We need a delivery robot for our biology labs. It takes carriers of sample plates from one automated line to the next, all day, among people. We run the fleet ourselves and our own technicians repair it. A battery, a wheel drive or whatever moves the carriers must come out without stripping the rest. We want about 100 a year.

It has to take two carriers at once, because the stations have belts at two heights, 410 and 865 mm above the floor. The robot parks alongside with a gap of 10 to 20 mm, and the two surfaces must be level within 2 mm. A carrier is 300 mm long in the direction it slides, 376 mm across and 22 mm high, and weighs up to 15 kg. A handover should take no more than 10 s, at most once a minute at each height. No carrier may slide off on the way or when the power fails. Keep the robot within 700 mm wide, 950 mm long and 1,050 mm high, and under 150 kg empty. It should do 1.2 m/s on the flat, manage 5 % ramps, and run 8 hours on a 48 V battery. Our charging posts press two contacts against one end of the robot, one above the other, 20 mm apart and centred 132 mm above the floor, with up to 20 N each. ISO 3691-4 applies. The floors are mopped wet, and static must not build up on the robot.

The builder is a sheet-metal and machine shop with two fitters for this job. At this number there will be no hardened steel moulds.

## Design

### What the stations and ramps ask
Loaded, the robot weighs 130 + 2 × 15 = 160 kg, or 1,570 N. On a 5 % ramp gravity takes 78 N, and rolling at an assumed 2 % takes 31 N, so the drive must give about 110 N. The hard part is the 2 mm match in height at the stations, because the same robot must keep its grip where a ramp begins.

### Two fixed decks that load sideways
A single deck on a lift would need 455 mm of stroke and would still hold only one carrier. Two fixed decks at 410 and 865 mm need no lift. Since the robot parks alongside, both open to one side. That leaves a closed tower at each end of the cabinet for electrics and buttons.

The cabinet is a frame of 25 x 25 x 2 steel tube with 1.5 mm steel skins. It stands on a riser only 280 mm wide, which leaves 85 mm free above the base so that scanners can see out underneath.

### Rigid castors, sprung drive wheels
Two driven wheels in the middle let the robot turn on the spot. The castor pivots lie 290 mm ahead and behind, so at the foot of a 5 % ramp the floor drops 290 × 0.05 / 2 = 7.3 mm away from the axle. Something must be sprung.

Sprung castors lose. To sink less than 2 mm under 30 kg they need 147 N/mm in all. A 7.3 mm dip would then shift 1,070 N, two thirds of the weight, off the drive wheels. So the castors are rigid, and each drive wheel slides on two upright rods, 14 mm down and 8 mm up.

Each wheel has two springs of 5.5 N/mm, compressed 30 mm, which give 330 N. At the foot of the ramp 250 N remain. With friction of 0.6 the pair then grips with 300 N, against the 110 N needed. If only two castors touch, each carries (1,570 − 660) / 2 = 455 N, against a rating of 75 kg.

### Wheel drive
A ramp asks 110 N × 0.08 m / 2 = 4.4 N m of each wheel. A 200 W servo with 0.64 N m and a 16:1 reducer gives 9.6 N m, and the wheels run at 1.4 m/s.

The wheel could sit straight on the reducer's 14 mm shaft. With half the robot on one wheel, 785 N at 48 mm would bend that shaft with 140 MPa, reversing every turn, before the keyway is counted. So the wheel has its own 25 mm steel axle in two 6005 bearings. There 785 N at 12 mm gives 10 MPa at the relief groove, and about 50 MPa if the tyre also slides sideways with 0.6 × 785 = 471 N at 80 mm. The outer bearing then takes (785 × 33 + 471 × 80) / 21 = 3,030 N, inside its static rating of 6,550 N.

Carrier and foot are milled from 6061 plate. The foot's raised edge bears on a notch in the floor plate and sets the toe.

### Moving a 15 kg carrier
Driven rollers would need a pitch of 100 mm to keep three under a carrier, so about six a level, all linked. Two 25 mm flat belts sliding on polyethylene strips do the same with one driven shaft. At 0.3 friction the load needs 45 N, or 0.77 N m at 17 mm radius. A 30 W gear motor gives 1.2 N m. Each belt is tensioned to 50 N. With 0.25 friction over half a turn it can pull about 37 N, against 22 N needed.

Acetal guides stand 380 mm apart for the 376 mm carrier. A free roller carries it over the mouth. Two photocells 260 mm apart always find a 300 mm carrier that is fully inside, and a third watches the mouth.

A plate closes the far end. At the mouth a blade rises 15 mm above the belts. Springs raise it and a solenoid pulls it down, so it closes when power fails. The solenoid is rated for 25 % duty, or 15 s in a minute, which covers one 10 s handover. A fixed bar 0.7 mm behind the blade takes a carrier's push.

### Stopping for people
One scanner on a corner leaves a quarter of the surroundings blind. Two safety scanners on opposite corners of the deck see all round the robot, at their own height. Each needs 270 degrees and has 275, and the riser leaves 302 free. They scan at 196 mm, because ISO 3691-4 takes a lying person as 200 mm high.

Brakes that hold only the motors' rated torque give 2 × 0.64 × 16 / 0.08 / 160 = 1.6 m/s², or 1.1 down a ramp. I use 1.0. Down a ramp that needs friction of (160 + 78) / 660 = 0.36. It must be measured on a wet floor, and the top speed lowered if it falls short. From 1.4 m/s, with 0.16 s of reaction, the robot runs 224 + 980 = 1,204 mm. Ten per cent for wear and 250 mm for measuring error and feet make 1,574 mm, so the field reaches 1,600 mm. Slower speeds use shorter fields.

For docking the fields are cut back and the speed is 0.02 m/s. The robot then stops about 2 mm after the rubber safety edge switches. The edge stands only 7 mm proud, which leaves 5 mm for its own switching travel; at 0.05 m/s only 2 mm would be left. That travel is to be tested, and if it needs more, the edge must stand further out.

Full grip brakes at 2 × 330 × 0.6 / 160 = 2.5 m/s². That is a force of 396 N at the floor. The front castors touch 260 mm ahead of the middle, and the wheel springs push up with 660 N, so the rear castors lift only if the centre of gravity is above (1,570 − 660) × 260 / 396 = 600 mm. I estimate it at 400 mm, with 66 kg in the base, 64 kg in the cabinet and both carriers aboard.

### How 100 a year shapes the pieces
Nearly all structure is laser-cut sheet or sawn tube, which needs no tools of its own. The chassis is welded S235, coated in one piece with the castors' seats masked. Wide holes in the aluminium top plate take up what the weldment is out.

Both end shells are 3 mm ABS, vacuum formed to one tub shape with 3 degrees of draft and trimmed differently. The four caps on the safety edges are printed in nylon powder. Motors, reducers, castors, scanners, battery and drivers are bought.

### Power and cables
The battery holds 48 V × 20 Ah = 960 Wh, a mean of 120 W over 8 hours. Computer, scanners, brakes, controls and lights take about 75 W, which leaves 45 W for driving, belts, gates and losses.

Single 6 mm² cores run from the battery through a 32 A breaker to the power board. Four cables rise through the riser and a watertight entry into the cabinet. Scanners, stop buttons and edges go to one safety controller. Against static all four castors have conductive wheels. They are bolted to bare metal, because the chassis's coating would insulate them. The tail of a rubber strap would point the wrong way in reverse and could lift off at the foot of a ramp.

### Building and repairing it
The chassis comes first, then base electrics, top plate, drive modules, cabinet, conveyors and panels. Battery and shells go on last, so they come off with the cabinet in place.

- **Shell:** four screws, a 46 mm lift, then it draws off endwise.
- **Battery:** with the rear shell off, two screws and the plugs at both ends free its drawer.
- **Wheel drive:** with both shells off, six screws. Four are underneath with 25 mm of clearance, so the robot must stand on blocks. The motor's two plugs sit behind the wheel, so their leads are not tied between bulkhead and plug. Each has at least 190 mm there, and 140 mm reaches a plug that has come out past the chassis.
- **Conveyors:** both side panels come off first, with six screws each, then the end plate, the gate's fixed bar, four screws in the frame and the plugs. The lower conveyor draws out sideways and the upper one lifts out. The shims under its corners must go back to the corners they came from.

### Check against the brief
- **Size:** met, 614 mm wide over screw heads, 824 long, 936 high, against 700, 950 and 1,050.
- **Mass:** 130 kg against 150, met by estimate; to be weighed.
- **Two carriers of 15 kg at 410 and 865 mm:** met. A whole carrier on a single cross bar bends it with 74 × 44 / 412 = 8 MPa, against 240.
- **Level within 2 mm:** to be tested. With fixed decks, weld errors and castor wear would count in full. So each conveyor plate lies on shims at its four screws, 2 mm thick as drawn. They can be taken out or built up to 4 mm, which moves the deck 2 mm either way. They are set on every robot, and again as the castors wear.
- **Gap of 10 to 20 mm:** to be tested at a station. If the robot can't hold it by its scans, the stations need a guide, to be asked of the buyer.
- **Handover in 10 s:** met. A carrier travels about 613 mm, 2 s at 0.3 m/s, plus 0.2 s for each stroke of the gate.
- **Carriers held, also without power:** met. The sprung gate and end plate hold carriers inside. A 200 N push at one point in the middle bows the end plate 5.5 mm, until its lower edge meets the side wall. The gate's fixed bar meets its wall after 3.5 mm. A carrier caught across the mouth when power fails keeps the gate down, and only friction holds it, but the robot is then parked with its brakes shut. Until the carrier's outer end leaves the station, both decks bear it. After that, with a 20 mm gap, its middle lies 102 mm inside the roller and its inner end 252 mm, so the belts bear at least 102 / 252 = 40 % of its 147 N. They hold it with 0.3 × 0.4 × 147 = 18 N, and even a 5 % slope would pull with only 7 N.
- **1.2 m/s:** met, 1.4.
- **5 % ramps:** met when new, with 0.7 mm of upward wheel travel left at the crest. Castor wear or welding error can use that up, and the drive wheels then cross the crest on their rubber stops.
- **8 hours at 48 V:** to be tested. Rolling at 1.2 m/s without a pause takes 31 × 1.2 = 37 W at the wheels, which with losses uses up the 45 W, so it depends on the pauses. The buyer must say how long they are; without them the battery must be larger.
- **Charging posts:** met in height; the strips lie at 122 and 142 mm. Their faces are 17 mm behind the front of the safety edge, so the posts' reach is to be tested, and the block moved out if they are too short. Their 40 N bend its 2 mm bracket with 40 × 172 / 4 / 26 = 66 MPa, against 160 for 5052-H32: met.
- **ISO 3691-4:** missed. The scan plane is only 4 mm under the limit, so its height is checked on every robot. A tilt of 0.14 degrees uses up those 4 mm at the end of a 1,600 mm field, so the scanners must lean slightly outward. The angle has to be worked out, because a lean that lowers the plane ahead raises it alongside the robot, where only one scanner sees. The shell's opening is 53 mm square, and a scanner with a thicker head would not pass.
- **Wet floors:** missed. Only the front castors have splash walls. The rear ones run beside the battery and need walls too, or a sealed battery and plugs.
- **Static:** missed. The resistance from the cabinet through the castors to the floor is to be measured. The riser's painted and anodised joints need an earth strap across them, and the belts and their beds an antistatic grade; neither is in the model yet.
- **Repair access:** met, with blocks for the wheel drives and slack in their motor leads.
- **100 a year without hardened moulds:** met for the moulds. The end shells and the wheel treads need a mould, but not a hardened one. Whether two fitters can build 100 a year isn't shown; the hours for assembly and wiring have to be worked out.

The model that follows doesn't have the scanners' lean, the rear castors' splash protection, the earth strap or the antistatic belts and beds yet, and I hold back its release for them.

design.py (build123d, millimetres) builds the pieces and their assembly, and ends with product, the parts list, where each made piece names the folder of its shop programs. Its other words: bodies: what moves as one, the first standing still; joins: how the copies of a body hold; joints: a tree, each at 0 in the pose drawn; stops: copies that meet at the end of a range; couples: gears, screws, belts and cables; rolls: how it runs on the floor; springs: their two ends; cables: drawn only; order: each copy with the way it comes from, and how far; show: about six seconds of the product at work; along: threaded on before the wire is fixed; carries: the load of its use; yearly: how many are made in a year; spec: the ratings, loads, sizes and flows of such a product; drives: what moves each axis; tools: tool points with their payload. Part 1 of 5:

FILE: design.py
"""Double-deck laboratory transport robot: a differential-drive base under a cabinet with two crosswise belt conveyors.
The front faces -y, the loading side faces -x, and the origin is on the floor between the drive wheels."""

import functools
import math
from collections import defaultdict

from build123d import *


X, Y, Z = Vector(1, 0, 0), Vector(0, 1, 0), Vector(0, 0, 1)
UPWARD, DOWNWARD = (Align.CENTER, Align.CENTER, Align.MIN), (Align.CENTER, Align.CENTER, Align.MAX)
PITCH = {3: 0.5, 4: 0.7, 5: 0.8, 6: 1.0, 8: 1.25}
CLEAR = {3: 3.4, 4: 4.5, 5: 5.5, 6: 6.6, 8: 9.0}
SINK = {3: 6.8, 4: 9.0, 6: 13.5, 8: 18.0}  # ISO 10642 heads
CLINCH = {4: (5.4, 7.9, 2), 5: (6.4, 8.7, 2), 6: (8.7, 11, 4)}  # shank, body, height
RIVET_NUT = {4: (6, 7, 10.5), 5: (7, 8, 12.5)}  # body, head, length
LEAD_IN = 0.5
EDGE_BREAK = 0.3  # on the cut edges of sheet that a hand meets
SEAT_GRIP, JOURNAL_GRIP, AXLE_PLAY = 0.01, 0.01, 0.01  # rings that turn are pressed, in K7 bores or on k5 shafts; rings that stand slide, in H7 bores or on g6 axles


def polar(r, angle, centre=(0, 0)):
    return centre[0] + r * math.cos(math.radians(angle)), centre[1] + r * math.sin(math.radians(angle))


def both(*values):
    return [side * v for v in values for side in (-1, 1)]


def grid(xs, ys, zs):
    return [(x, y, z) for x in xs for y in ys for z in zs]


# ---- Base: outline and shells
BASE_W, BASE_L, BOW_R, CORNER_R = 560, 810, 1200, 78
BOW_FLAT = 5  # straight between the rolled bow and each corner
CORNER_X = BASE_W / 2 - CORNER_R
BOW_A = math.degrees(math.asin(CORNER_X / math.hypot(BOW_R - CORNER_R, BOW_FLAT)) - math.atan(BOW_FLAT / (BOW_R - CORNER_R)))
BOW_CENTRE = (0, BOW_R - BASE_L / 2)
CORNER_Y = polar(BOW_FLAT, BOW_A, polar(BOW_R - CORNER_R, BOW_A - 90, BOW_CENTRE))[1]
DECK_Z, BEVEL_Z, HEM_Z, CHIN_Z, CHIN_X = 188, 160, 96, 74, 162
SHELL_T, SHELL_DRAFT, BEVEL_IN, BEVEL_R, SEAM = 3, 3, 18, 8, 0.5
ARCH_R, TRIM_R, RISER_GAP = 92, 4, 3
WINDOW_W, WINDOW_H, WINDOW_Z, WINDOW_R, WINDOW_T, WINDOW_GLUE = 78, 26, 132, 6, 3, 0.2
SONAR_HOLE, SONAR_Z = 16, 108
SONAR_D, SONAR_L, SONAR_Y = 12, 38, -399  # an M12 barrel on the nose bracket, with its face just behind the shell
POWER_BUTTON = (283, 133)  # y and z on the loading side
BUTTON_D, BUTTON_HOLE, BUTTON_OPENING, BUTTON_GROMMET = 19, 19.2, 25, (1.5, 1)  # the grommet's wall and lip leave a finger 22
BUTTON_BRACKET_X, BUTTON_BRACKET_W, BUTTON_BRACKET_T, BUTTON_BRACKET_FOOT, BUTTON_BRACKET_TOP = 269, 46, 2, 28, 148  # the button stands on the chassis, so the shell carries no lead
JOINT_D, JOINT_DEPTH = 2, 0.8  # the seam that runs up from the left end of the chin is a groove
LENS_H, LENS_WALL, LENS_PAD, LENS_Y, LENS_GAP = 20, 4, 16, -272, 1
LENS_Z = HEM_Z - LENS_GAP - LENS_H / 2
LENS_BOW_A = math.degrees(math.asin((CHIN_X + LENS_GAP) / BOW_R))
LENS_PAD_A = math.degrees(LENS_PAD / BOW_R)
BUMPER_Z, BUMPER_H, BUMPER_OUT, BUMPER_Y, BUMPER_R = 57, 30, 7, -259, 7
EDGE_CAP_FOOT, EDGE_CAP_HOOD, EDGE_CAP_WALL, EDGE_CAP_PINCH, EDGE_CAP_BORE = 12, 16, 2, 0.4, (6.5, 7)  # a screwed cap pinches each end of a safety edge to the skirt
SHELL_SCREW_YS, SHELL_SCREW_Z, SHELL_LIFT = (-78, -234), 149, 46  # with its four side screws out, a shell lifts over the scanner and draws off endwise
SHELL_BRACKET_W, SHELL_BRACKET_T, SHELL_BRACKET_X, SHELL_BRACKET_Z = 28, 3, (231, 253), (141, 157)  # foot and leg

# ---- Chassis
FLOOR_Z, FLOOR_T = 30, 4
FLOOR_TOP = FLOOR_Z + FLOOR_T
SKIRT_IN, SKIRT_T = 10, 3
SKIRT_X = BASE_W / 2 - SKIRT_IN
INSIDE_X = SKIRT_X - SKIRT_T
BULKHEAD_Y, BULKHEAD_T, BULKHEAD_FLANGE, BULKHEAD_TOP_X, BULKHEAD_STEP_Z, BULKHEAD_CORNER = 86, 3, 30, 195, 165, 35
DUCT_X, DUCT_Z, DUCT_D = 175, 140, 40
HATCH_END, HATCH_LAP, HATCH_T, HATCH_H = 222, 24, 2, HEM_Z - 1 - FLOOR_Z  # the front covers come off under the shell's hem, and the fuses lie just behind them
HATCH_L, HATCH_Z = HATCH_END + HATCH_LAP - BULKHEAD_Y, FLOOR_Z + HATCH_H / 2
HATCH_HOLES = grid([HATCH_L - HATCH_LAP / 2], both(15), [HATCH_T])
HATCHES = {(sx, sy): Plane((sx * SKIRT_X, sy * BULKHEAD_Y, HATCH_Z), sy * Y, sx * X).location for sx in (-1, 1) for sy in (-1, 1)}
BREAKER, BREAKER_AT, CHARGE_SOCKET_AT, CHARGE_SOCKET_L = (48, 22, 50), (40, 0), (104, 0), 26  # in the rear left cover, worked from outside
CASTOR_X, CASTOR_Y, CASTOR_H, CASTOR_D, CASTOR_TRAIL, CASTOR_ROOM = 185, 290, 100, 75, 30, 74  # a wheel sweeps a radius of 68
CASTOR_HOLES = (61.5, 51.5)
BEAM_W, BEAM_H, BEAM_T, BEAM_LIP_X = 108, 28, 4, 240
BEAM_TOP, BEAM_FACE = CASTOR_H + BEAM_T, -CASTOR_Y - BEAM_W / 2
SPLASH_X, SPLASH_Y, SPLASH_T, SPLASH_TOP = (120, SKIRT_X - SEAM), -211, 2, 112  # wall and roof between each front castor and the electrics
TOP_T, TOP_IN, TOP_HOLE, TOP_POCKET = 6, 30, 7, (12, 3.5)  # wide holes take up what the welded chassis is out
TOP_TOP = DECK_Z - SHELL_T
TOP_Z = TOP_TOP - TOP_T
POST_D, POST_X = 20, 132
POST_L = TOP_Z - BEAM_TOP
CASTOR_BOLTS = grid(both(CASTOR_X - CASTOR_HOLES[1] / 2, CASTOR_X + CASTOR_HOLES[1] / 2), [-CASTOR_Y + y for y in both(CASTOR_HOLES[0] / 2)], [BEAM_TOP])
BULKHEAD_NUTS = grid(both(150, 180), [-70], [TOP_Z])  # beside the riser: with the shells off, the top plate unscrews and lifts with the cabinet on it
SHELL_BRACKETS = [Rot(0, 0, turn) * Pos(0, y) for turn in (0, 180) for y in both(*SHELL_SCREW_YS)]
SHELL_BRACKET_HOLES = grid([240], both(7), [TOP_Z])

# ---- Drive module; its own frame has z along the axle from the reducer's face, and y up
WHEEL_D, WHEEL_W, TRACK, TREAD_T, RIM_T = 160, 40, 504, 10, 6
AXLE_Z = WHEEL_D / 2
CARRIER_X, CARRIER_L, CARRIER_H, CARRIER_T = 204, 126, 60, 24
BOSS_D, BOSS_Z, LIP_D = 58, 45, 42
PILOT_D, PILOT_H, FLANGE, FLANGE_PCD = 50, 3, 60, 70  # 60 mm servo flange
WHEEL_BEARING = (25, 47, 12)  # 6005-2RS
BEARING_Z, SPACER_L = 9, 9
BEARINGS_END = BEARING_Z + 2 * WHEEL_BEARING[2] + SPACER_L
BORE_CLIP = (49.5, 1.85, 1.75)  # DIN 472 47: groove, its width, ring
AXLE_CLIP = (23.9, 1.3, 1.2)  # DIN 471 25
AXLE_START, COLLAR_D, COLLAR_END, SEAT_D, AXLE_END = 5, 31, 47, 20, 63.5
SHAFT_D, SHAFT_L, SERVO_SHAFT_L, END_BOLT_L = 14, 35, 30, 14
AXLE_BORE_END, RELIEF_D, RELIEF_W, AXLE_DRILL = 37, 19.5, 4, (13, 38)  # the slotting tool runs out in a groove at the end of the bore; the drill goes a little further
SHAFT_KEY, SERVO_KEY, WHEEL_KEY = (5, 25, 3, 2.3), (5, 16, 3, 2.3), (6, 14, 3.5, 2.8)  # DIN 6885: width, length, depth in shaft and hub
SHAFT_KEY_Z, SERVO_KEY_Z, WHEEL_KEY_Z, KEY_GRIP = 19.5, 17, 55.5, 0.02  # key seats are P9; the shaft key bears 61 MPa when the wheel slips
RIM_Z = TRACK / 2 - WHEEL_W / 2 - CARRIER_X
HUB_FACE, END_WASHER_D, END_WASHER_T = AXLE_END + 0.5, 32, 5
REDUCER_L, SERVO_L, RATIO = 82, 109, 16
FLANGE_HOLES = [polar(FLANGE_PCD / 2, a) for a in (45, 135, 225, 315)]
ROD_X, ROD_Y, ROD_D, ROD_NECK_D, ROD_HEAD_D, ROD_HEAD_H = CARRIER_X + CARRIER_T / 2, 48, 12, 16, 26, 10
ROD_PLAY, BUSH_D, BUSH_L = 0.04, 14, 12
# Both rods stand on a foot that is screwed under the floor. With the shells off and its six screws out, a module draws out sideways, springs and all.
FOOT_X, FOOT_L, FOOT_T, FOOT_LAP = (180, CARRIER_X + CARRIER_T), 164, 8, 5
FOOT_Z = FLOOR_Z - FOOT_LAP
FOOT_TOP = FOOT_Z + FOOT_T
REGISTER_L, REGISTER_R, REGISTER_PLAY = 120, 4, 0.5  # the foot's raised middle bears on the end of a notch in the floor, which sets the toe
FOOT_SCREWS, FOOT_POCKET = grid((190, 218), both(72), [FOOT_Z]), (10.5, 3)
SPIGOT_D, SPIGOT_PLAY, SPIGOT_L, SPIGOT_CHAMFER, ROD_FLOAT = 9, 0.03, 3, 0.3, 0.5  # one rod stands in an H7 hole; the other floats in a slot, and is clamped where the bushes put it
ROD_HOLE, ROD_POCKET_D = 9, 16  # the heads only bear on the top plate, whose wide holes leave them where they stand
DROOP, BUMP = 14, 8  # the floor lies 7.3 under the castors' line at the foot of a 5 % ramp, and 12.1 at 1 in 12
BUFFER_H = AXLE_Z - CARRIER_H / 2 - DROOP - FOOT_TOP
ROD_L, ROD_SLIDE_L = TOP_Z - FOOT_TOP, CARRIER_H + DROOP + BUMP + 2 * BUFFER_H
WHEEL_SPRING = dict(wire=2.8, outer=24, active_coils=12, free_length=89, fitted_length=TOP_Z - ROD_HEAD_H - AXLE_Z - CARRIER_H / 2)  # 5.5 N/mm: 164 N, and 88 N at full droop
RODS = grid([ROD_X], both(ROD_Y), [FOOT_TOP])
END_THREAD = 12  # usable depth of the M6 threads in the ends of rods, posts, bars and axles, which are tapped 2 deeper

# ---- Sensors and supply in the base
SCANNER_AT, SCANNER_W, SCANNER_HEAD_D, SCANNER_HEAD_H = (-210, -324), 50, 42, 38  # the square collar and the head stand out of the deck
SCANNER_BODY_W, SCANNER_BODY_H, SCANNER_BODY_R, SCANNER_BEVEL, SCANNER_H = 80, 40, 10, 8, 86  # the housing of a compact safety scanner lies under the shell
SCAN_Z, SCAN_H = 196, 54  # the scan plane over the floor and over the scanner's foot; ISO 3691-4 takes a lying person as 200 high
SCANNER_Z = SCAN_Z - SCAN_H
SCANNER = Pos(*SCANNER_AT, SCANNER_Z) * Rot(0, 0, 45)  # its own x points inboard
SCANNER_HOLES, SCANNER_THREAD, SCANNER_GAP, SCANNER_ROOM = grid(both(18), both(22), [0]), 11, 1.5, 3  # the gap is in the shell, the room in the top plate
SCANNER_LEAD_Z, SCANNER_LEAD_L = 24, 12
TOP_CORNER = 29  # the top plate's corner is cut off so far inboard of each scanner's axis
HANGER_W, HANGER_T, HANGER_NOSE, HANGER_STEP, HANGER_END, HANGER_SCREW_X, HANGER_CORNER = 60, 3, 26, 47, 76, 65, 16  # its cut corners clear the deck post
HANGER_HOLES = grid([HANGER_SCREW_X], both(14), [TOP_Z - SCANNER_Z])
NOSE_Y, NOSE_T, NOSE_CROWN, NOSE_FOOT, NOSE_Z = -371, 2, 50, 95, (94, 145)
NOSE_SCREWS, CAMERA_SCREWS = grid(both(86), [BEAM_FACE], [119]), grid(both(22.5), [NOSE_Y], [WINDOW_Z])
CHARGE_BLOCK, STRIP, STRIP_PITCH, STRIP_SUNK = (150, 44, 22), (140, 12, 5), 20, 3
STRIP_SCREW_X, POST_THREAD, LUG_T = 61, 9, 0.8
TERMINAL_POST = (8, CHARGE_BLOCK[2] - STRIP_SUNK, 12, 4)  # diameter, length, hexagon and its height; strip and lug are screwed to its ends, metal on metal
ANTENNA_AT, ANTENNA_STUD = (120, BEAM_FACE, 119), (6, 10)  # one behind each plastic shell
BATTERY, BATTERY_Y, TRAY_T, TRAY_H, STRAP_W, STRAP_FOOT = (320, 122, 134), 156, 2, 20, 40, 26
CUSHION_T, CUSHION_ROOM = 4, 3  # the foam is squeezed by a quarter
STRAP_STUDS = grid(both(BATTERY[0] / 2 + 19), both(10), [0])
TRAY_END, TRAY_PIN = 200, (5.5, 2.5)  # the tray is a drawer: with the rear shell off it draws out to the loading side; its far end slides under two shoulder screws
TRAY_WALL_X, TRAY_WAIST = 140, 57  # beyond these the tray's rear side is cut back, 9 clear of the castors' sweep
TRAY_PINS = grid([TRAY_END - 8], both(45), [0])
DRAWER = Pos(0, BATTERY_Y, FLOOR_TOP)
BAY_PLATE, BAY_Y, BAY_LIFT, PLATE_T = (528, 112), -152, 8, 2  # screwed down beyond the top plate's edges: with the front shell and a side cover off, it draws out sideways
BAY_TOP = FLOOR_TOP + BAY_LIFT + PLATE_T
BAY_SCREWS = grid(both(256), [BAY_Y + y for y in both(45)], [BAY_TOP])
EAR_SPAN, EAR_T = 100, 3
SERVO_DRIVER, CONVERTER, SAFETY, FUSE_BLOCK, CONVEYOR_DRIVER, RESISTOR = (46, 80, 7), (50, 55, 4), (45, 80), (40, 36), (70, 30, 2), (20, 24, 1)  # width, height, fins
CONTACTOR_H, STUD_H, STUD_Y, BATTERY_PLUG = 60, 8, 14, (14, 26, 54, 92, 120)
FUSE_BLOCK_X, RIGHT_DRIVER_X, SAFETY_X, CONVERTER_X, IO_X, LEFT_DRIVER_X, CONTACTOR_X, POWER_X = -228, -177, -124, -70, 2, 69, 126, 204
UNIT_SCREWS = grid([FUSE_BLOCK_X, RIGHT_DRIVER_X, SAFETY_X, CONVERTER_X, LEFT_DRIVER_X, CONTACTOR_X], [BAY_Y + y for y in both(EAR_SPAN / 2)], [BAY_TOP])
CHARGE_UNIT, CHARGE_SPAN, CHARGE_FUSES_Y, CHARGE_DIODE_Y = (18, 20), 70, CASTOR_Y - 12, CASTOR_Y + 12  # on the rear castor beam, which cools the diode
RESISTOR_X, RESISTOR_Y = 60, -222  # the steel floor is their heat sink
RESISTOR_SCREWS = grid(both(RESISTOR_X - EAR_SPAN / 2, RESISTOR_X + EAR_SPAN / 2), [RESISTOR_Y], [FLOOR_TOP])
IO_BOARD, POWER_BOARD, BOARD_T, BOARD_MARGIN, STANDOFF_L = (80, 100), (90, 100), 1.6, 4.5, 10
STANDOFF_D = {3: 4.2, 4: 7.1}
IO_PLUGS = [(x, y) for x in both(33) for y in (-32, -16, 0, 16, 32)]  # J1 to J10
POWER_PLUGS = [(-32, 24), (20, 4), (20, 40), (-32, 0), (20, -40), (8, 40), (-28, 42)]  # J1 to J7
PLUG_H, XT60_PIN = 7, 3.6
COMPUTER_SPAN, COMPUTER_CASE = (196, 50), (180, 76)
SOCKET_XS, SOCKET_H, SOCKET_L, END_SOCKET = (-70, -42, -14, 14, 42, 70), 38, 4, (26, 28)  # each M12 socket has 45 free in front of it for a straight plug
COMPUTER_SCREWS = grid(both(COMPUTER_SPAN[0] / 2), [-CASTOR_Y + y for y in both(COMPUTER_SPAN[1] / 2)], [BEAM_TOP])

# ---- Riser
PAD_W, PAD_T, PAD_XS, RISER_W, RISER_L, RISER_T, RISER_FLANGE = 60, 12, (-110, 0, 110), 280, 340, 3, 34
PAD_TOP = TOP_TOP + PAD_T
PAD_SCREW_Y, RISER_BOLT_Y, CABINET_BOLT_Y = 140, 100, 189
TRUNK_AT, TRUNK_D = (-55, -128), DUCT_D
TRUNK_WAYS = {7: (8, 0), 6: (-8, 0), 5: (0, -8), 4: (0, 8)}  # each cable's diameter, and its place in the sealed entry

# ---- Cabinet
CABINET_W, CABINET_L, FACE_W, FACET_Y, CABINET_Z, CABINET_TOP = 610, 780, 320, 295, 273, 900
SKIN_T, FACET_R, LINER_T, DECK_T = 1.5, 12, 1.2, 6
DECK_TOP, CAP_Z = CABINET_Z + DECK_T, CABINET_TOP - SKIN_T
TUBE, TUBE_WALL, TUBE_R, BAY_HALF = 25, 2, 3, 215
FRAME_X, FRAME_Y = CABINET_W / 2 - SKIN_T - TUBE / 2, BAY_HALF + TUBE / 2
LEVELS, CONVEYOR_H, CONVEYOR_PLATE_T = {"lower": 410, "upper": 865}, 100, 4
DECK_SHIM = (6, 12, 2)  # bore, outside, thickness; taken out or built up to 4, the shims set each deck level with its station
SIDE_TUBE_Z = [z - CONVEYOR_H - CONVEYOR_PLATE_T - DECK_SHIM[2] - TUBE / 2 for z in LEVELS.values()]
CROSS_TUBE_Z = [400, CAP_Z - TUBE / 2]
LINER_SCREW_Z, LINER_Z, LINER_DUCT_D = (457, 593, 727, 785, 880), 310, 40
SKIN_SCREW_Z, SKIN_ACCESS_D, ACCESS_D = (340, 560, 835), 9, 11
FRAME_BOLT_Y, SIDE_SCREW_Y, CONVEYOR_SCREW_Y = 130, (-170, 0, 170), 183
OPENING_W, OPENING_Z, NOTCH_Z, LINK_Y, LINK_SLOT, LINK_SLOT_Z = 390, (385, 733), 837, 75, (30, 40), 320
DOOR_W, DOOR_Z, DOOR_GAP, DOOR_FRAME_T, DOOR_LAP = 264, (305, 870), 1.5, 2, 16
DOOR_SCREWS = grid(both(124), [-CABINET_L / 2], (350, 590, 830))
PULL, PULL_BODY, PULL_X, PULL_Z = (90, 40, 2), (80, 30, 16), 75, 770
STOP_AT, RESET_AT, LAMP_AT, START_AT, KEY_AT = (116, -338), (86, -290), (-114, -332), (-48, -325), (-118, -325)  # each as on a tower that faces -y
PANEL_HOLE, RESET_D, STOP_TRAVEL = 22.3, 12, 5  # IEC 60947-5-1 panel hole
TOWER_PLATE_W, TOWER_PLATE_SCREW_X = 300, 135
TOWER_FACE = -BAY_HALF - TUBE - PLATE_T
PLC, STOP_RELAY, TERMINALS, PLC_X, STOP_RELAY_X, TERMINALS_X = (90, 90, 70), (22.5, 90, 70), (120, 50, 45), -75, -16, 58
DIN_Z, DIN_L, DIN_SCREW_X, DRIVER_X, DRIVER_Z, TOWER_IO_Z = 770, 270, 127, 45, 630, 490

# ---- Conveyor; its own frame has z = 0 on top of the belts
RAIL_L, RAIL_T, RAIL_Y, RAIL_TOP, RAIL_ARCH_Z, RAIL_ARCH_R = 588, 10, 194, 3, -46, 12
RAIL_ARCHES, RAIL_FEET = ((-225, -20), (20, 240)), (-255, 0, 262)
GUIDE_W, GUIDE_H, GUIDE_Y, GUIDE_LEAD, GUIDE_SCREWS = 16, 25, 190, (30, 4), (-205, -60, 60, 205)
BELT_Y, BELT_W, BELT_T, PULLEY_D, PULLEY_W, CROWN = 150, 25, 2, 32, 30, 0.2
PULLEY_Z = -BELT_T - PULLEY_D / 2
DRIVE_X, IDLER_X, TAKE_UP = 262, -240, 4  # with the idlers drawn back the belts are slack; as set, each is stretched 0.4 % to 50 N
TAKE_UP_PIN_D, TAKE_UP_SLOT, JACK_Y, JACK_L = 8, 8.2, 110, 60  # two bolts in the first cross bar push the idler axle, to tension and track the belts
ROLLER_X, ROLLER_D, ROLLER_BORE = -277, 25, 19
ROLLER_L = 2 * BELT_Y + PULLEY_W
DRIVE_BEARING, IDLER_BEARING, IDLER_BORE = (12, 28, 8), (12, 21, 5), 19  # 6001-2RS, 6801-2RS
DRIVE_SHAFT_D, FLAT, FLAT_L, PULLEY_HUB_D, PULLEY_HUB_L, END_PLAY = 14, 1, 14, 26, 12, 0.15
SMALL_CLIP = (11.5, 1.1, 1)  # DIN 471 12
CLIP_YS = [(s * (BELT_Y + t * PULLEY_W / 2), s * t) for s in (-1, 1) for t in (-1, 1)]  # bearing face, and the side that the clip is on
BAR, BAR_XS, BED_W, BED_T, BED_X, BED_SUNK = 15, (-195, 0, 195), 30, 12, (-215, 238), 1
BAR_TOP = -BELT_T - BED_T
COVER_X, COVER_Y, COVER_LIP, COVER_T, COVER_TOP, COVER_SCREW_YS, COVER_POST = (-265, 293), 189, 8, 1.2, -2, (90, 175), (3.6, 5.4)
BELT_SLOT_X, BELT_SLOT_W, CELL_WINDOW = (-256, 276), 33, (20, 9)  # the cover leaves no gap over 5 at a belt or pulley, as EN 619 asks
COVER_NOTCH = (7, 11)  # at both far corners, for the driver to the screws in the frame
COVER_SCREWS = grid(BAR_XS, both(*COVER_SCREW_YS), [COVER_TOP])
T5_TEETH, T5_BELT_TEETH, T5_PITCH, T5_Y, T5_DROP = 16, 51, 5, 26, 52.5
T5_CENTRES = (T5_BELT_TEETH - T5_TEETH) * T5_PITCH / 2
MOTOR_X, MOTOR_Y, MOTOR_Z = DRIVE_X - math.sqrt(T5_CENTRES**2 - T5_DROP**2), 20, PULLEY_Z - T5_DROP
MOTOR_D, MOTOR_L, MOTOR_BOSS, MOTOR_SHAFT_D = 42, 110, 25, 8
MOTOR_HOLES = [polar(17.5, a) for a in (45, 135, 225, 315)]
BRACKET_W, BRACKET_T, BRACKET_FOOT, BRACKET_H = 88, 3, 40, 54
BRACKET_SCREWS = grid([MOTOR_X + x for x in both(33)], [MOTOR_Y - 24], [-CONVEYOR_H])
END_STOP_Z, END_STOP_T, END_STOP_SCREW_Z = (-44, 24), 4, (-8, -36)
GATE_X, GATE_Z, GATE_TOP, GATE_STROKE = -257, -76, -5, 20
KEEPER_T, KEEPER_GAP, KEEPER_Z, KEEPER_SCREW_Z = 6, 0.7, (-38, -8), (-19, -31)  # a load that runs into the blade leans it on the keeper before its pins can bind
GATE_BAR, BLADE_W, BLADE_T, BLADE_SCREW_Y, GATE_PIN_Y, GATE_PIN_D = (44, 200, 16), 340, 2, (-50, 50), 80, 8
GATE_FACE = KEEPER_GAP + BLADE_T - RAIL_L / 2
GATE_PIN_L = GATE_Z + GATE_BAR[2] + GATE_STROKE + CONVEYOR_H
GATE_SPRING = dict(wire=0.7, outer=10.5, active_coils=16, free_length=70, fitted_length=GATE_Z + CONVEYOR_H)  # the pair lifts with 13 to 7 N; the gate weighs 3.7
SOLENOID_D, SOLENOID_L, SOLENOID_EAR_Y, PLUNGER_D = 40, 50, 28, 14
PLUNGER_PIN_D, PLUNGER_FLOAT = 5, 1  # the plunger hangs on a shoulder screw in a wider hole, and takes no side load
GATE_SENSOR, GATE_SENSOR_Y, GATE_SENSOR_GAP, GATE_SENSOR_SCREW_Y = (16, 12, 42), -125, 1.5, 14  # it sees the blade until the gate is up
GATE_SENSOR_X = GATE_FACE + GATE_SENSOR_GAP + GATE_SENSOR[0] / 2
CELL_XS, CELL, CELL_Z, CELL_SCREW_PITCH = (-35, 225), (20, 11, 31), -27, 25.4  # no blind stretch is over 260, so a carrier always covers one
CELL_SPACER_L = 10  # keeps the beams 10 inside the carrier's edge
CELL_Y = RAIL_Y - CELL_SPACER_L - CELL[1] / 2
EDGE_CELL, EDGE_CELL_PITCH = (3.5, 27, 14), 18  # it looks up outside the gate, 3 from the cabinet's side, and sees a carrier that still lies across the mouth
EDGE_CELL_AT = (-RAIL_L / 2 - KEEPER_T - EDGE_CELL[0] / 2, CELL_Y, KEEPER_Z[1] - EDGE_CELL[2] / 2)
LINK, LINK_X, LINK_SCREW_Y, LINK_EAR_T = (28, 26, 21), -287, 19, 2.5
LOAD, LOAD_X = (300, 376, 22), 138


# ---------------------------------------------------------------- features that many pieces share


def facing(point, way):
    """A place at the point whose z axis points along way."""
    return Plane(point, z_dir=way).location


def block(x0, x1, y0, y1, z0, z1, mode=Mode.ADD):
    with Locations((x0, y0, z0)):
        Box(x1 - x0, y1 - y0, z1 - z0, align=Align.MIN, mode=mode)


def boss(d, z0, z1, mode=Mode.ADD):
    with Locations((0, 0, z0)):
        Cylinder(d / 2, z1 - z0, align=UPWARD, mode=mode)


def holes(points, way, d, depth):
    """Holes into the face that looks along way."""
    with Locations(*[facing(p, way) for p in points]):
        Cylinder(d / 2, depth, align=DOWNWARD, mode=Mode.SUBTRACT)


def blind_threads(points, way, m, depth):
    """Tapped to depth, and drilled three pitches further."""
    holes(points, way, m, depth)
    holes(points, way, m - PITCH[m], depth + 3 * PITCH[m])


def countersunk(points, way, m, depth, sunk=0):
    holes(points, way, CLEAR[m], depth)
    with Locations(*[facing(p, way) for p in points]):
        Cone(CLEAR[m] / 2, SINK[m] / 2 + sunk, (SINK[m] - CLEAR[m]) / 2 + sunk, align=DOWNWARD, mode=Mode.SUBTRACT)


def rivet_holes(points, way, m):
    """Seats of countersunk rivet nuts in the wall of a tube."""
    with Locations(*[facing(p, way) for p in points]):
        CounterSinkHole(RIVET_NUT[m][0] / 2, RIVET_NUT[m][1] / 2, TUBE_WALL, 90)


def break_edges(outlines, size):
    """Chamfers the edges, or all round the faces or wires; size 0 gives the square blank that the laser leaves."""
    if size:
        chamfer([edge for outline in outlines for edge in outline.edges()], size)


def at_height(points, z):
    return [(p[0], p[1], z) for p in points]


def half_turned(points):
    """The points, and their twins at the other end of the robot."""
    return [*points, *[(-x, -y, z) for x, y, z in points]]


def placed(place, points):
    return [tuple((place * Pos(*p)).position) for p in points]


def folded(points, t, radii=None):
    """Section of bent sheet: one face runs through the points, the metal lies to its left; inside radii are t unless listed."""
    line = [Vector(p) for p in points]
    left = [Z.cross((b - a).normalized()) for a, b in zip(line, line[1:])]
    other = [p + (a + b) * (t / (1 + a.dot(b))) for p, a, b in zip(line, [left[0], *left], [*left, left[-1]])]
    with BuildSketch() as section:
        with BuildLine():
            Polyline(*line, *other[::-1], close=True)
        make_face()
        for k, r in enumerate(radii or [t] * (len(line) - 2), 1):
            inner, outer = (other[k], line[k]) if left[k - 1].cross(left[k]).Z > 0 else (line[k], other[k])
            for corner, radius in ((inner, r), (outer, r + t)):
                fillet(section.vertices().sort_by_distance(corner)[0], radius)
    return section.sketch


def turned(outline):
    """Half section through (diameter, z) points, to be revolved about z."""
    with BuildSketch(Plane.XZ) as section:
        Polygon(*[(d / 2, z) for d, z in outline], align=None)
    return section.sketch


def end_line(inset, y):
    """The base's outline round its front end, from y on one side to y on the other."""
    bow, corner = BOW_R - inset, CORNER_R - inset
    centre = (CORNER_X, CORNER_Y)
    side, knee, flat, tip = polar(corner, 0, centre), polar(corner, BOW_A - 90, centre), polar(bow, BOW_A - 90, BOW_CENTRE), polar(bow, -90, BOW_CENTRE)
    with BuildLine() as line:
        for s in (1, -1):
            a, b, c, d, e = [(s * p[0], p[1]) for p in ((side[0], y), side, polar(corner, -45, centre), knee, flat)]
            Line(a, b)
            ThreePointArc(b, c, d)
            Line(d, e)
        ThreePointArc(flat, tip, (-flat[0], flat[1]))
    return line.wire()


def end_plan(inset, y=0):
    with BuildSketch() as plan:
        with BuildLine():
            add(end_line(inset, y))
            Line((inset - BASE_W / 2, y), (BASE_W / 2 - inset, y))
        make_face()
    return plan.sketch


def base_plan(inset):
    with BuildSketch() as plan:
        add(end_plan(inset))
        mirror(about=Plane.XZ)
    return plan.sketch


def corner_band(outer, inner, bow_angle, y):
    """The strip between two insets round the front right corner, from an angle on the bow to y on the side."""
    with BuildSketch() as band:
        add(end_plan(outer, y))
        add(end_plan(inner), mode=Mode.SUBTRACT)
        Polygon(BOW_CENTRE, polar(2 * BOW_R, bow_angle - 90, BOW_CENTRE), (BOW_R, 0), align=None, mode=Mode.INTERSECT)
    return band.sketch


def lens_screws(inset):
    """Point and outward way of the two screws of the front right lens, at an inset."""
    a = LENS_BOW_A + LENS_PAD_A / 2 - 90
    return [((*polar(BOW_R - inset, a, BOW_CENTRE), LENS_Z), Vector(polar(1, a))), ((BASE_W / 2 - inset, LENS_Y - LENS_PAD / 2, LENS_Z), X)]


def shell_inset(z):
    return (z - CHIN_Z) * math.tan(math.radians(SHELL_DRAFT))


def on_shell_wall(z):
    """Inner face of the shells' side wall, as (x, z)."""
    return BASE_W / 2 - shell_inset(z) - SHELL_T / math.cos(math.radians(SHELL_DRAFT)), z


def board_holes(size, x=0, y=0, z=0):
    return grid([x + v for v in both(size[0] / 2 - BOARD_MARGIN)], [y + v for v in both(size[1] / 2 - BOARD_MARGIN)], [z])


SKIRT_THREADS = [((s * p[0], *p[1:]), Vector(s * way.X, way.Y)) for s in (1, -1) for p, way in lens_screws(SKIRT_IN)]
EDGE_CAP_SCREWS = grid([SKIRT_X], [BUMPER_Y + EDGE_CAP_FOOT / 2], [BUMPER_Z + z for z in both(7)])
SKIRT_THREADS += [((s * x, y, z), s * X) for s in (1, -1) for x, y, z in EDGE_CAP_SCREWS]
SKIRT_LEAD_Y = -296  # leads of the lights and the safety edge
HATCH_THREADS = [(p, s * X) for s in (-1, 1) for p in placed(HATCHES[s, -1], at_height(HATCH_HOLES, 0))]
SHELL_WAY = Vector(math.cos(math.radians(SHELL_DRAFT)), 0, math.sin(math.radians(SHELL_DRAFT)))
SHELL_THREAD = (on_shell_wall(SHELL_SCREW_Z)[0], 0, SHELL_SCREW_Z)
SHELL_HOLE_Z = SHELL_SCREW_Z + SHELL_WAY.Z * SHELL_T / 2
SHELL_BRACKET_SCREWS = [p for place in SHELL_BRACKETS for p in placed(place, SHELL_BRACKET_HOLES)]
TOP_SCREWS, ROD_SCREWS = half_turned([*at_height(BULKHEAD_NUTS, TOP_TOP), *grid(both(POST_X), [-CASTOR_Y], [TOP_TOP])]), half_turned(at_height(RODS, TOP_TOP))
TOP_THREADS = at_height(half_turned(placed(SCANNER, HANGER_HOLES)) + SHELL_BRACKET_SCREWS, TOP_TOP)
FLOOR_THREADS = RESISTOR_SCREWS + placed(DRAWER, TRAY_PINS)
FOOT_THREADS = half_turned(at_height(FOOT_SCREWS, FLOOR_TOP))
BUTTON_BRACKET_SCREWS = grid([BUTTON_BRACKET_X - 18], [y - POWER_BUTTON[0] for y in both(16)], [BEAM_TOP])  # these and the next as on a beam at the front
CHARGE_UNIT_SCREWS = grid([CASTOR_X + x for x in both(CHARGE_SPAN / 2)], [-CHARGE_FUSES_Y, -CHARGE_DIODE_Y], [BEAM_TOP])
BEAM_THREADS = COMPUTER_SCREWS + BUTTON_BRACKET_SCREWS + CHARGE_UNIT_SCREWS
PAD_SCREWS = grid(PAD_XS, both(PAD_SCREW_Y), [TOP_Z])
CABINET_BOLTS = grid(PAD_XS, both(CABINET_BOLT_Y), [DECK_TOP])
BAY_STANDOFFS = board_holes(IO_BOARD, IO_X, BAY_Y, BAY_TOP) + board_holes(POWER_BOARD, POWER_X, BAY_Y, BAY_TOP)
TOWER_STANDOFFS = [(x, TOWER_FACE, z) for x, z, _ in board_holes(IO_BOARD, 0, TOWER_IO_Z)]
DRIVER_SCREWS = grid(both(DRIVER_X), [TOWER_FACE], [DRIVER_Z + z for z in both(EAR_SPAN / 2)])
DIN_SCREWS = grid(both(DIN_SCREW_X), [TOWER_FACE], [DIN_Z])
TOWER_PLATE_SCREWS = grid(both(TOWER_PLATE_SCREW_X), [TOWER_FACE], CROSS_TUBE_Z)
SIDE_SCREWS = grid([-CABINET_W / 2], SIDE_SCREW_Y, SIDE_TUBE_Z)
CELL_SCREWS = grid(CELL_XS, [RAIL_Y], [CELL_Z + z for z in both(CELL_SCREW_PITCH / 2)])
SOLENOID_SCREWS = grid([GATE_X], both(SOLENOID_EAR_Y), [-CONVEYOR_H])
LINK_SCREWS = grid([LINK_X], [LINK_Y + y for y in both(LINK_SCREW_Y)], [-CONVEYOR_H])
GATE_SENSOR_SCREWS = grid([GATE_SENSOR_X], [GATE_SENSOR_Y + y for y in both(GATE_SENSOR_SCREW_Y)], [-CONVEYOR_H])
EDGE_CELL_SCREWS = grid([-RAIL_L / 2 - KEEPER_T], [CELL_Y + y for y in both(EDGE_CELL_PITCH / 2)], EDGE_CELL_AT[2:])
RAIL_MID = RAIL_Y + RAIL_T / 2


# ---------------------------------------------------------------- chassis


def make_floor(edge_break=EDGE_BREAK):
    with BuildPart() as floor:
        with BuildSketch(Plane.XY.offset(FLOOR_Z)):
            add(base_plan(SKIRT_IN + SKIRT_T))
            Rectangle(2 * SKIRT_X, 2 * HATCH_END)  # sills of the side covers
            with Locations(*grid(both(BASE_W / 2), [0], [0])):  # wheel notches
                RectangleRounded(2 * (BASE_W / 2 - CARRIER_X - CARRIER_T), WHEEL_D - 2, 5, mode=Mode.SUBTRACT)
                RectangleRounded(2 * (BASE_W / 2 - CARRIER_X), REGISTER_L + 2 * REGISTER_PLAY, REGISTER_R / 2, mode=Mode.SUBTRACT)
            with Locations(*grid(both(CASTOR_X), both(CASTOR_Y), [0])):
                Circle(CASTOR_ROOM, mode=Mode.SUBTRACT)
        extrude(amount=FLOOR_T)
        break_edges(floor.faces().filter_by(Axis.Z), edge_break)
        holes(FOOT_THREADS, Z, 5, FLOOR_T)
        holes(at_height(BAY_SCREWS, FLOOR_TOP), Z, STANDOFF_D[4], FLOOR_T)
        holes(FLOOR_THREADS, Z, 4, FLOOR_T)
    return floor.part


def make_skirt(edge_break=EDGE_BREAK):
    with BuildPart() as skirt:
        with BuildSketch(Plane.XY.offset(FLOOR_Z)):
            add(end_plan(SKIRT_IN, -HATCH_END - SEAM))
            add(end_plan(SKIRT_IN + SKIRT_T), mode=Mode.SUBTRACT)
        extrude(amount=CASTOR_H - FLOOR_Z)
        break_edges(skirt.faces().filter_by(Axis.Z), edge_break)
        for point, way in SKIRT_THREADS:
            holes([Vector(point) + way], way, 3, SKIRT_T + 2)
        for point, way in HATCH_THREADS:
            holes([point], way, 4, SKIRT_T)
        for s in (-1, 1):
            holes(grid([s * SKIRT_X], [SKIRT_LEAD_Y], [LENS_Z, BUMPER_Z]), s * X, 8, SKIRT_T)
    return skirt.part


def make_side_cover():
    with BuildPart() as cover:
        with BuildSketch():
            with Locations((HATCH_L / 2, 0)):
                RectangleRounded(HATCH_L, HATCH_H, 2)
        extrude(amount=HATCH_T)
        holes(HATCH_HOLES, Z, CLEAR[4], HATCH_T)
    return cover.part


def make_switch_panel():
    with BuildPart() as panel:
        add(make_side_cover())
        with BuildSketch():
            with Locations(BREAKER_AT):
                Rectangle(BREAKER[0] + 0.3, BREAKER[1] + 0.3)
            with Locations(CHARGE_SOCKET_AT):
                Circle(PANEL_HOLE / 2)
        extrude(amount=HATCH_T, mode=Mode.SUBTRACT)
    return panel.part


def make_bulkhead():
    back = -BULKHEAD_Y - BULKHEAD_T
    half = [(SKIRT_X, FLOOR_TOP), (SKIRT_X, BULKHEAD_STEP_Z - BULKHEAD_CORNER), (SKIRT_X - BULKHEAD_CORNER, BULKHEAD_STEP_Z), (BULKHEAD_TOP_X, BULKHEAD_STEP_Z), (BULKHEAD_TOP_X, TOP_Z)]
    with BuildPart() as bulkhead:
        extrude(Plane.YZ * folded([(back + BULKHEAD_FLANGE, TOP_Z), (back, TOP_Z), (back, FLOOR_TOP)], BULKHEAD_T), SKIRT_X, both=True)
        with BuildSketch(Plane.XZ):
            Polygon(*half, *[(-x, z) for x, z in half[::-1]], align=None)
        extrude(amount=-back, mode=Mode.INTERSECT)
        holes(BULKHEAD_NUTS, Z, CLINCH[6][0], BULKHEAD_T)
        holes(grid(both(DUCT_X), [back], [DUCT_Z]), -Y, DUCT_D, BULKHEAD_T)
    return bulkhead.part


def make_castor_beam():
    top, back = CASTOR_H + BEAM_H, BEAM_FACE + BEAM_W
    with BuildPart() as beam:
        extrude(Plane.YZ * folded([(BEAM_FACE, top), (BEAM_FACE, CASTOR_H), (back, CASTOR_H), (back, top)], BEAM_T), INSIDE_X + 2, both=True)
        for x in (-BASE_W / 2, BEAM_LIP_X):  # clears the corners of the shell
            block(x, x + BASE_W / 2 - BEAM_LIP_X, BEAM_FACE, BEAM_FACE + 18, CASTOR_H, top, Mode.SUBTRACT)
        holes(CASTOR_BOLTS, Z, CLEAR[8], BEAM_T)
        holes(grid(both(POST_X), [-CASTOR_Y], [BEAM_TOP]), Z, CLEAR[6], BEAM_T)
        holes(BEAM_THREADS, Z, 4, BEAM_T)
        holes(NOSE_SCREWS, -Y, 4, BEAM_T)
        holes([ANTENNA_AT], -Y, CLEAR[6], BEAM_T)
    return beam.part


def make_splash_wall():
    section = [(SPLASH_Y, FLOOR_TOP), (SPLASH_Y, SPLASH_TOP), (BEAM_FACE + BEAM_W + SEAM, SPLASH_TOP)]
    with BuildPart() as wall:
        extrude(Plane.YZ * folded(section, SPLASH_T), (SPLASH_X[1] - SPLASH_X[0]) / 2, both=True)
    return wall.part


POST_OUTLINE = [(POST_D - 2 * LEAD_IN, 0), (POST_D, LEAD_IN), (POST_D, POST_L - LEAD_IN), (POST_D - 2 * LEAD_IN, POST_L)]


def make_deck_post():
    with BuildPart() as post:
        revolve(turned([(0, 0), *POST_OUTLINE, (0, POST_L)]))
        blind_threads([(0, 0, 0)], -Z, 6, END_THREAD + 2)
        blind_threads([(0, 0, POST_L)], Z, 6, END_THREAD + 2)
    return post.part


def make_top_plate():
    notch = SCANNER_BODY_W + 2 * SCANNER_ROOM
    with BuildPart() as plate:
        with BuildSketch(Plane.XY.offset(TOP_Z)):
            add(base_plan(TOP_IN))
            for end in (0, 180):  # the scanners stand in two corners
                with Locations(Rot(0, 0, end) * Pos(*SCANNER_AT) * Rot(0, 0, 45)):
                    RectangleRounded(notch, notch, SCANNER_BODY_R + SCANNER_ROOM, mode=Mode.SUBTRACT)
                    with Locations((TOP_CORNER, 0)):
                        Rectangle(2 * SCANNER_W, 6 * SCANNER_W, align=(Align.MAX, Align.CENTER), mode=Mode.SUBTRACT)
            with Locations(TRUNK_AT):
                Circle(TRUNK_D / 2, mode=Mode.SUBTRACT)
        extrude(amount=TOP_T)
        with Locations(*TOP_SCREWS):
            CounterBoreHole(TOP_HOLE / 2, TOP_POCKET[0] / 2, TOP_POCKET[1])
        with Locations(*ROD_SCREWS):
            CounterBoreHole(ROD_HOLE / 2, ROD_POCKET_D / 2, TOP_POCKET[1])
        countersunk(PAD_SCREWS, -Z, 6, TOP_T)
        holes(TOP_THREADS, Z, 4, TOP_T)
    return plate.part


# ---------------------------------------------------------------- drive module

WHEEL_SEAT_D, WHEEL_JOURNAL_D, PILOT_DEPTH = WHEEL_BEARING[1], WHEEL_BEARING[0] + JOURNAL_GRIP, PILOT_H + 0.5  # H7: the outer rings lie between lip and circlip
CARRIER_BORE = [(PILOT_D + 2 * LEAD_IN, 0), (PILOT_D, LEAD_IN), (PILOT_D, PILOT_DEPTH), (WHEEL_SEAT_D + 2 * LEAD_IN, PILOT_DEPTH), (WHEEL_SEAT_D, PILOT_DEPTH + LEAD_IN),
                (WHEEL_SEAT_D, BEARINGS_END), (LIP_D, BEARINGS_END), (LIP_D, BOSS_Z)]

def make_wheel_carrier():
    with BuildPart() as carrier:
        with BuildSketch():
            RectangleRounded(CARRIER_L, CARRIER_H, 2)
        extrude(amount=CARRIER_T)
        boss(BOSS_D, CARRIER_T, BOSS_Z)
        revolve(turned([(0, 0), *CARRIER_BORE, (0, BOSS_Z)]), mode=Mode.SUBTRACT)
        boss(BORE_CLIP[0], BEARING_Z - BORE_CLIP[1], BEARING_Z, Mode.SUBTRACT)
        holes(at_height(FLANGE_HOLES, CARRIER_T), Z, CLEAR[5], CARRIER_T)
        for s in (-1, 1):
            with Locations(*[facing(p, s * Y) for p in grid(both(ROD_Y), [s * CARRIER_H / 2], [CARRIER_T / 2])]):
                CounterSinkHole(BUSH_D / 2, BUSH_D / 2 + LEAD_IN, CARRIER_H / 2, 90)
    return carrier.part


def make_module_foot():
    inner, outer = FOOT_X
    fixed, floating = RODS
    with BuildPart() as foot:
        with BuildSketch(Plane(((inner + outer) / 2, 0, FOOT_Z))):
            RectangleRounded(outer - inner, FOOT_L, REGISTER_R)
        extrude(amount=FOOT_LAP)
        with BuildSketch(Plane((CARRIER_X, 0, FLOOR_Z))) as register:
            Rectangle(outer - CARRIER_X, REGISTER_L, align=(Align.MIN, Align.CENTER))
            fillet(register.vertices().group_by(Axis.X)[0], REGISTER_R)
        extrude(amount=FOOT_T - FOOT_LAP)
        with Locations(fixed):
            CounterSinkHole(SPIGOT_D / 2, SPIGOT_D / 2 + SPIGOT_CHAMFER, FOOT_T, 90)
        with BuildSketch(Plane(floating)):
            SlotCenterToCenter(2 * ROD_FLOAT, SPIGOT_D, rotation=90)
        extrude(amount=-FOOT_T, mode=Mode.SUBTRACT)
        holes(at_height(RODS, FOOT_Z), -Z, ROD_POCKET_D, TOP_POCKET[1])
        with Locations(*[facing(p, -Z) for p in FOOT_SCREWS]):
            CounterBoreHole(CLEAR[5] / 2, FOOT_POCKET[0] / 2, FOOT_POCKET[1], FOOT_LAP)
    return foot.part


SPIGOT, SLIDE_D, ROD_ENDS = SPIGOT_D - SPIGOT_PLAY, ROD_D - ROD_PLAY, (-SPIGOT_L, ROD_L)
ROD_OUTLINE = [(SPIGOT - 2 * LEAD_IN, ROD_ENDS[0]), (SPIGOT, ROD_ENDS[0] + LEAD_IN), (SPIGOT, 0), (SLIDE_D - 0.6, 0), (SLIDE_D, 0.3), (SLIDE_D, ROD_SLIDE_L),
               (ROD_NECK_D, ROD_SLIDE_L), (ROD_NECK_D, ROD_L - ROD_HEAD_H), (ROD_HEAD_D, ROD_L - ROD_HEAD_H)]
ROD_HEAD_OUTLINE = [(ROD_HEAD_D, ROD_L - LEAD_IN), (ROD_HEAD_D - 2 * LEAD_IN, ROD_L)]


def make_guide_rod():
    with BuildPart() as rod:
        revolve(turned([(0, ROD_ENDS[0]), *ROD_OUTLINE, *ROD_HEAD_OUTLINE, (0, ROD_ENDS[1])]))
        for z, way in zip(ROD_ENDS, (-Z, Z)):
            blind_threads([(0, 0, z)], way, 6, END_THREAD + 2)
    return rod.part


def make_spring(sizes):
    with BuildPart() as spring:
        boss(sizes["outer"], 0, sizes["fitted_length"])
        boss(sizes["outer"] - 2 * sizes["wire"], 0, sizes["fitted_length"], Mode.SUBTRACT)
    return spring.part


def make_wheel_spring():
    return make_spring(WHEEL_SPRING)


SEAT_PLAY = 0.02  # taken off a shaft that a keyed or screwed hub slides onto
AXLE_OUTLINE = [(WHEEL_JOURNAL_D - 2 * LEAD_IN, AXLE_START), (WHEEL_JOURNAL_D, AXLE_START + LEAD_IN), (WHEEL_JOURNAL_D, BEARINGS_END), (COLLAR_D, BEARINGS_END), (COLLAR_D, COLLAR_END),
                (SEAT_D - SEAT_PLAY, COLLAR_END), (SEAT_D - SEAT_PLAY, AXLE_END - LEAD_IN), (SEAT_D - SEAT_PLAY - 2 * LEAD_IN, AXLE_END)]


def clip_groove(clip, z):
    """A circlip's groove in a shaft, from z upward."""
    revolve(turned([(clip[0], z), (2 * clip[0], z), (2 * clip[0], z + clip[1]), (clip[0], z + clip[1])]), mode=Mode.SUBTRACT)


def key_pocket(key, d, z):
    with BuildSketch(Plane((d / 2 - key[2], 0, z), Z, X)) as pocket:
        SlotOverall(key[1], key[0] - KEY_GRIP)
    extrude(pocket.sketch, d / 2, mode=Mode.SUBTRACT)


def make_wheel_axle():
    with BuildPart() as axle:
        revolve(turned([(0, AXLE_START), *AXLE_OUTLINE, (0, AXLE_END)]))
        clip_groove(AXLE_CLIP, BEARING_Z - AXLE_CLIP[1])
        with Locations(facing((0, 0, AXLE_START), -Z)):
            CounterSinkHole(SHAFT_D / 2, SHAFT_D / 2 + LEAD_IN, AXLE_BORE_END - AXLE_START, 90)
        boss(RELIEF_D, AXLE_BORE_END - RELIEF_W, AXLE_BORE_END, Mode.SUBTRACT)
        boss(AXLE_DRILL[0], AXLE_START, AXLE_DRILL[1], Mode.SUBTRACT)
        block(0, SHAFT_D / 2 + SHAFT_KEY[3], -SHAFT_KEY[0] / 2, SHAFT_KEY[0] / 2, AXLE_START, AXLE_BORE_END - RELIEF_W, Mode.SUBTRACT)
        key_pocket(WHEEL_KEY, SEAT_D, WHEEL_KEY_Z)
        blind_threads([(0, 0, AXLE_END)], Z, 8, END_BOLT_L + 3)
    return axle.part


INNER_SPACER, OUTER_SPACER = (25.2, 30), (42, 46.8)  # bore, outside


def make_ring(bore, outside, length):
    with BuildPart() as ring:
        boss(outside, 0, length)
        boss(bore, 0, length, Mode.SUBTRACT)
    return ring.part


def make_inner_spacer():
    return make_ring(*INNER_SPACER, SPACER_L)


def make_outer_spacer():
    return make_ring(*OUTER_SPACER, SPACER_L)


RIM_D = WHEEL_D - 2 * TREAD_T
DISH_D = RIM_D - 2 * RIM_T


def make_wheel_hub():
    with BuildPart() as hub:
        boss(RIM_D, RIM_Z, RIM_Z + WHEEL_W)
        boss(DISH_D, RIM_Z, COLLAR_END, Mode.SUBTRACT)
        boss(DISH_D, HUB_FACE, RIM_Z + WHEEL_W, Mode.SUBTRACT)
        with Locations(facing((0, 0, COLLAR_END), -Z)):
            CounterSinkHole(SEAT_D / 2, SEAT_D / 2 + LEAD_IN, WHEEL_W, 90)
        block(0, SEAT_D / 2 + WHEEL_KEY[3], -WHEEL_KEY[0] / 2, WHEEL_KEY[0] / 2, COLLAR_END, HUB_FACE, Mode.SUBTRACT)
    return hub.part


def make_end_washer():
    with BuildPart() as washer:
        boss(END_WASHER_D, 0, END_WASHER_T)
        countersunk([(0, 0, END_WASHER_T)], Z, 8, END_WASHER_T)
    return washer.part


def make_wheel_tread():
    with BuildPart() as tread:
        boss(WHEEL_D, RIM_Z, RIM_Z + WHEEL_W)
        fillet(tread.edges().filter_by(GeomType.CIRCLE), 4)
        boss(RIM_D, RIM_Z, RIM_Z + WHEEL_W, Mode.SUBTRACT)
    return tread.part


# ---------------------------------------------------------------- shells, lights and fittings of the base

SHELL_FLAT_IN = 45  # where the bevel's rounding has run out into the flat deck


def shell_section(bottom=CHIN_Z):
    edge = BASE_W / 2
    outline = [(edge - shell_inset(bottom), bottom), (edge - shell_inset(BEVEL_Z), BEVEL_Z), (edge - shell_inset(BEVEL_Z) - BEVEL_IN, DECK_Z), (edge - SHELL_FLAT_IN, DECK_Z)]
    return folded(outline, SHELL_T, [BEVEL_R, BEVEL_R])


@functools.cache
def end_shell():
    """Half of the formed tub."""
    with BuildPart() as shell:
        sweep(Plane.XZ.offset(SEAM) * shell_section(CHIN_Z - 2), end_line(0, -SEAM), is_frenet=False)
        extrude(Pos(0, 0, DECK_Z) * end_plan(SHELL_FLAT_IN, -SEAM), SHELL_T, dir=-Z)
        split(bisect_by=Plane.XY.offset(CHIN_Z))
        for x in (-BASE_W, CHIN_X):  # hem above the lights and skirts
            block(x, x + BASE_W - CHIN_X, -BASE_L, 0, 0, HEM_Z, Mode.SUBTRACT)
        for s in (-1, 1):
            holes([(s * BASE_W / 2, 0, AXLE_Z)], s * X, 2 * ARCH_R, TOP_IN)
            holes(grid([s * BASE_W / 2], SHELL_SCREW_YS, [SHELL_HOLE_Z]), s * X, CLEAR[5], TOP_IN / 2)  # wide, so that the plastic can move
        with BuildSketch(Plane.XY.offset(DECK_Z)):
            RectangleRounded(RISER_W + 2 * RISER_GAP, RISER_L + 2 * RISER_GAP, TRIM_R)
            with Locations(Pos(*SCANNER_AT) * Rot(0, 0, 45)):
                RectangleRounded(SCANNER_W + 2 * SCANNER_GAP, SCANNER_W + 2 * SCANNER_GAP, TRIM_R)
        extrude(amount=-2 * SHELL_T, mode=Mode.SUBTRACT)
    return shell.part


def joint_line():
    """The middle of the groove's round section, up the front wall and the bevel."""
    proud, knee = JOINT_D / 2 - JOINT_DEPTH, shell_inset(BEVEL_Z)
    corners = [(shell_inset(CHIN_Z - 2), CHIN_Z - 2), (knee, BEVEL_Z), (knee + BEVEL_IN, DECK_Z)]
    with BuildLine() as line:
        FilletPolyline(*[(CHIN_X, BOW_CENTRE[1] - math.sqrt((BOW_R - inset + proud) ** 2 - CHIN_X**2), z) for inset, z in corners], radius=BEVEL_R + SHELL_T)
    return line.wire()


def make_front_shell():
    seam = joint_line()
    with BuildPart() as shell:
        add(end_shell())
        with BuildSketch(Plane((0, -BASE_L / 2, WINDOW_Z), X, -Y)):
            RectangleRounded(WINDOW_W, WINDOW_H, WINDOW_R)
            with Locations((0, SONAR_Z - WINDOW_Z)):
                Circle(SONAR_HOLE / 2)
        extrude(amount=-TOP_IN / 2, mode=Mode.SUBTRACT)
        with BuildSketch(Plane(seam @ 0, z_dir=seam % 0)):
            Circle(JOINT_D / 2)
        sweep(path=seam, mode=Mode.SUBTRACT)
    return shell.part


CHARGE_OPENING = (CHARGE_BLOCK[0] + 4, CHARGE_BLOCK[1] + 2)


def make_rear_shell():
    with BuildPart() as shell:
        add(end_shell())
        with BuildSketch(Plane((0, -BASE_L / 2, WINDOW_Z), X, -Y)):
            RectangleRounded(*CHARGE_OPENING, TRIM_R)
        extrude(amount=-TOP_IN / 2, mode=Mode.SUBTRACT)
        holes([(BASE_W / 2, -POWER_BUTTON[0], POWER_BUTTON[1])], X, BUTTON_OPENING, TOP_IN / 2)
    return shell.part


def make_shell_bracket():
    section = [*[on_shell_wall(z) for z in SHELL_BRACKET_Z], *[(x, TOP_Z) for x in SHELL_BRACKET_X[::-1]]]
    with BuildPart() as bracket:
        extrude(Plane.XZ * folded(section, SHELL_BRACKET_T), SHELL_BRACKET_W / 2, both=True)
        holes(SHELL_BRACKET_HOLES, Z, CLEAR[4], SHELL_BRACKET_T)
        holes([Vector(SHELL_THREAD) + SHELL_WAY], SHELL_WAY, 4, SHELL_BRACKET_T + 2)
    return bracket.part


POWER_BUTTON_AT = (BUTTON_BRACKET_X, -POWER_BUTTON[0], POWER_BUTTON[1])


def make_button_bracket():
    x, y, _ = POWER_BUTTON_AT
    section = [(x - BUTTON_BRACKET_FOOT, BEAM_TOP), (x, BEAM_TOP), (x, BUTTON_BRACKET_TOP)]
    with BuildPart() as bracket:
        extrude(Plane.XZ.offset(-y) * folded(section, BUTTON_BRACKET_T), BUTTON_BRACKET_W / 2, both=True)
        holes(BUTTON_BRACKET_SCREWS, -Z, CLEAR[4], BUTTON_BRACKET_T)
        holes([POWER_BUTTON_AT], X, BUTTON_HOLE, BUTTON_BRACKET_T)
    return bracket.part


def edge_section(y, grown=0):
    """Across the safety edge, where it lies on the left side of the skirt."""
    with BuildSketch(Plane((SKIRT_X, y, BUMPER_Z), X, -Y)) as section:
        Rectangle(SKIRT_IN + BUMPER_OUT + grown, BUMPER_H + 2 * grown, align=(Align.MIN, Align.CENTER))
        fillet(section.vertices().group_by(Axis.X)[-1], BUMPER_R + grown)
    return section.sketch
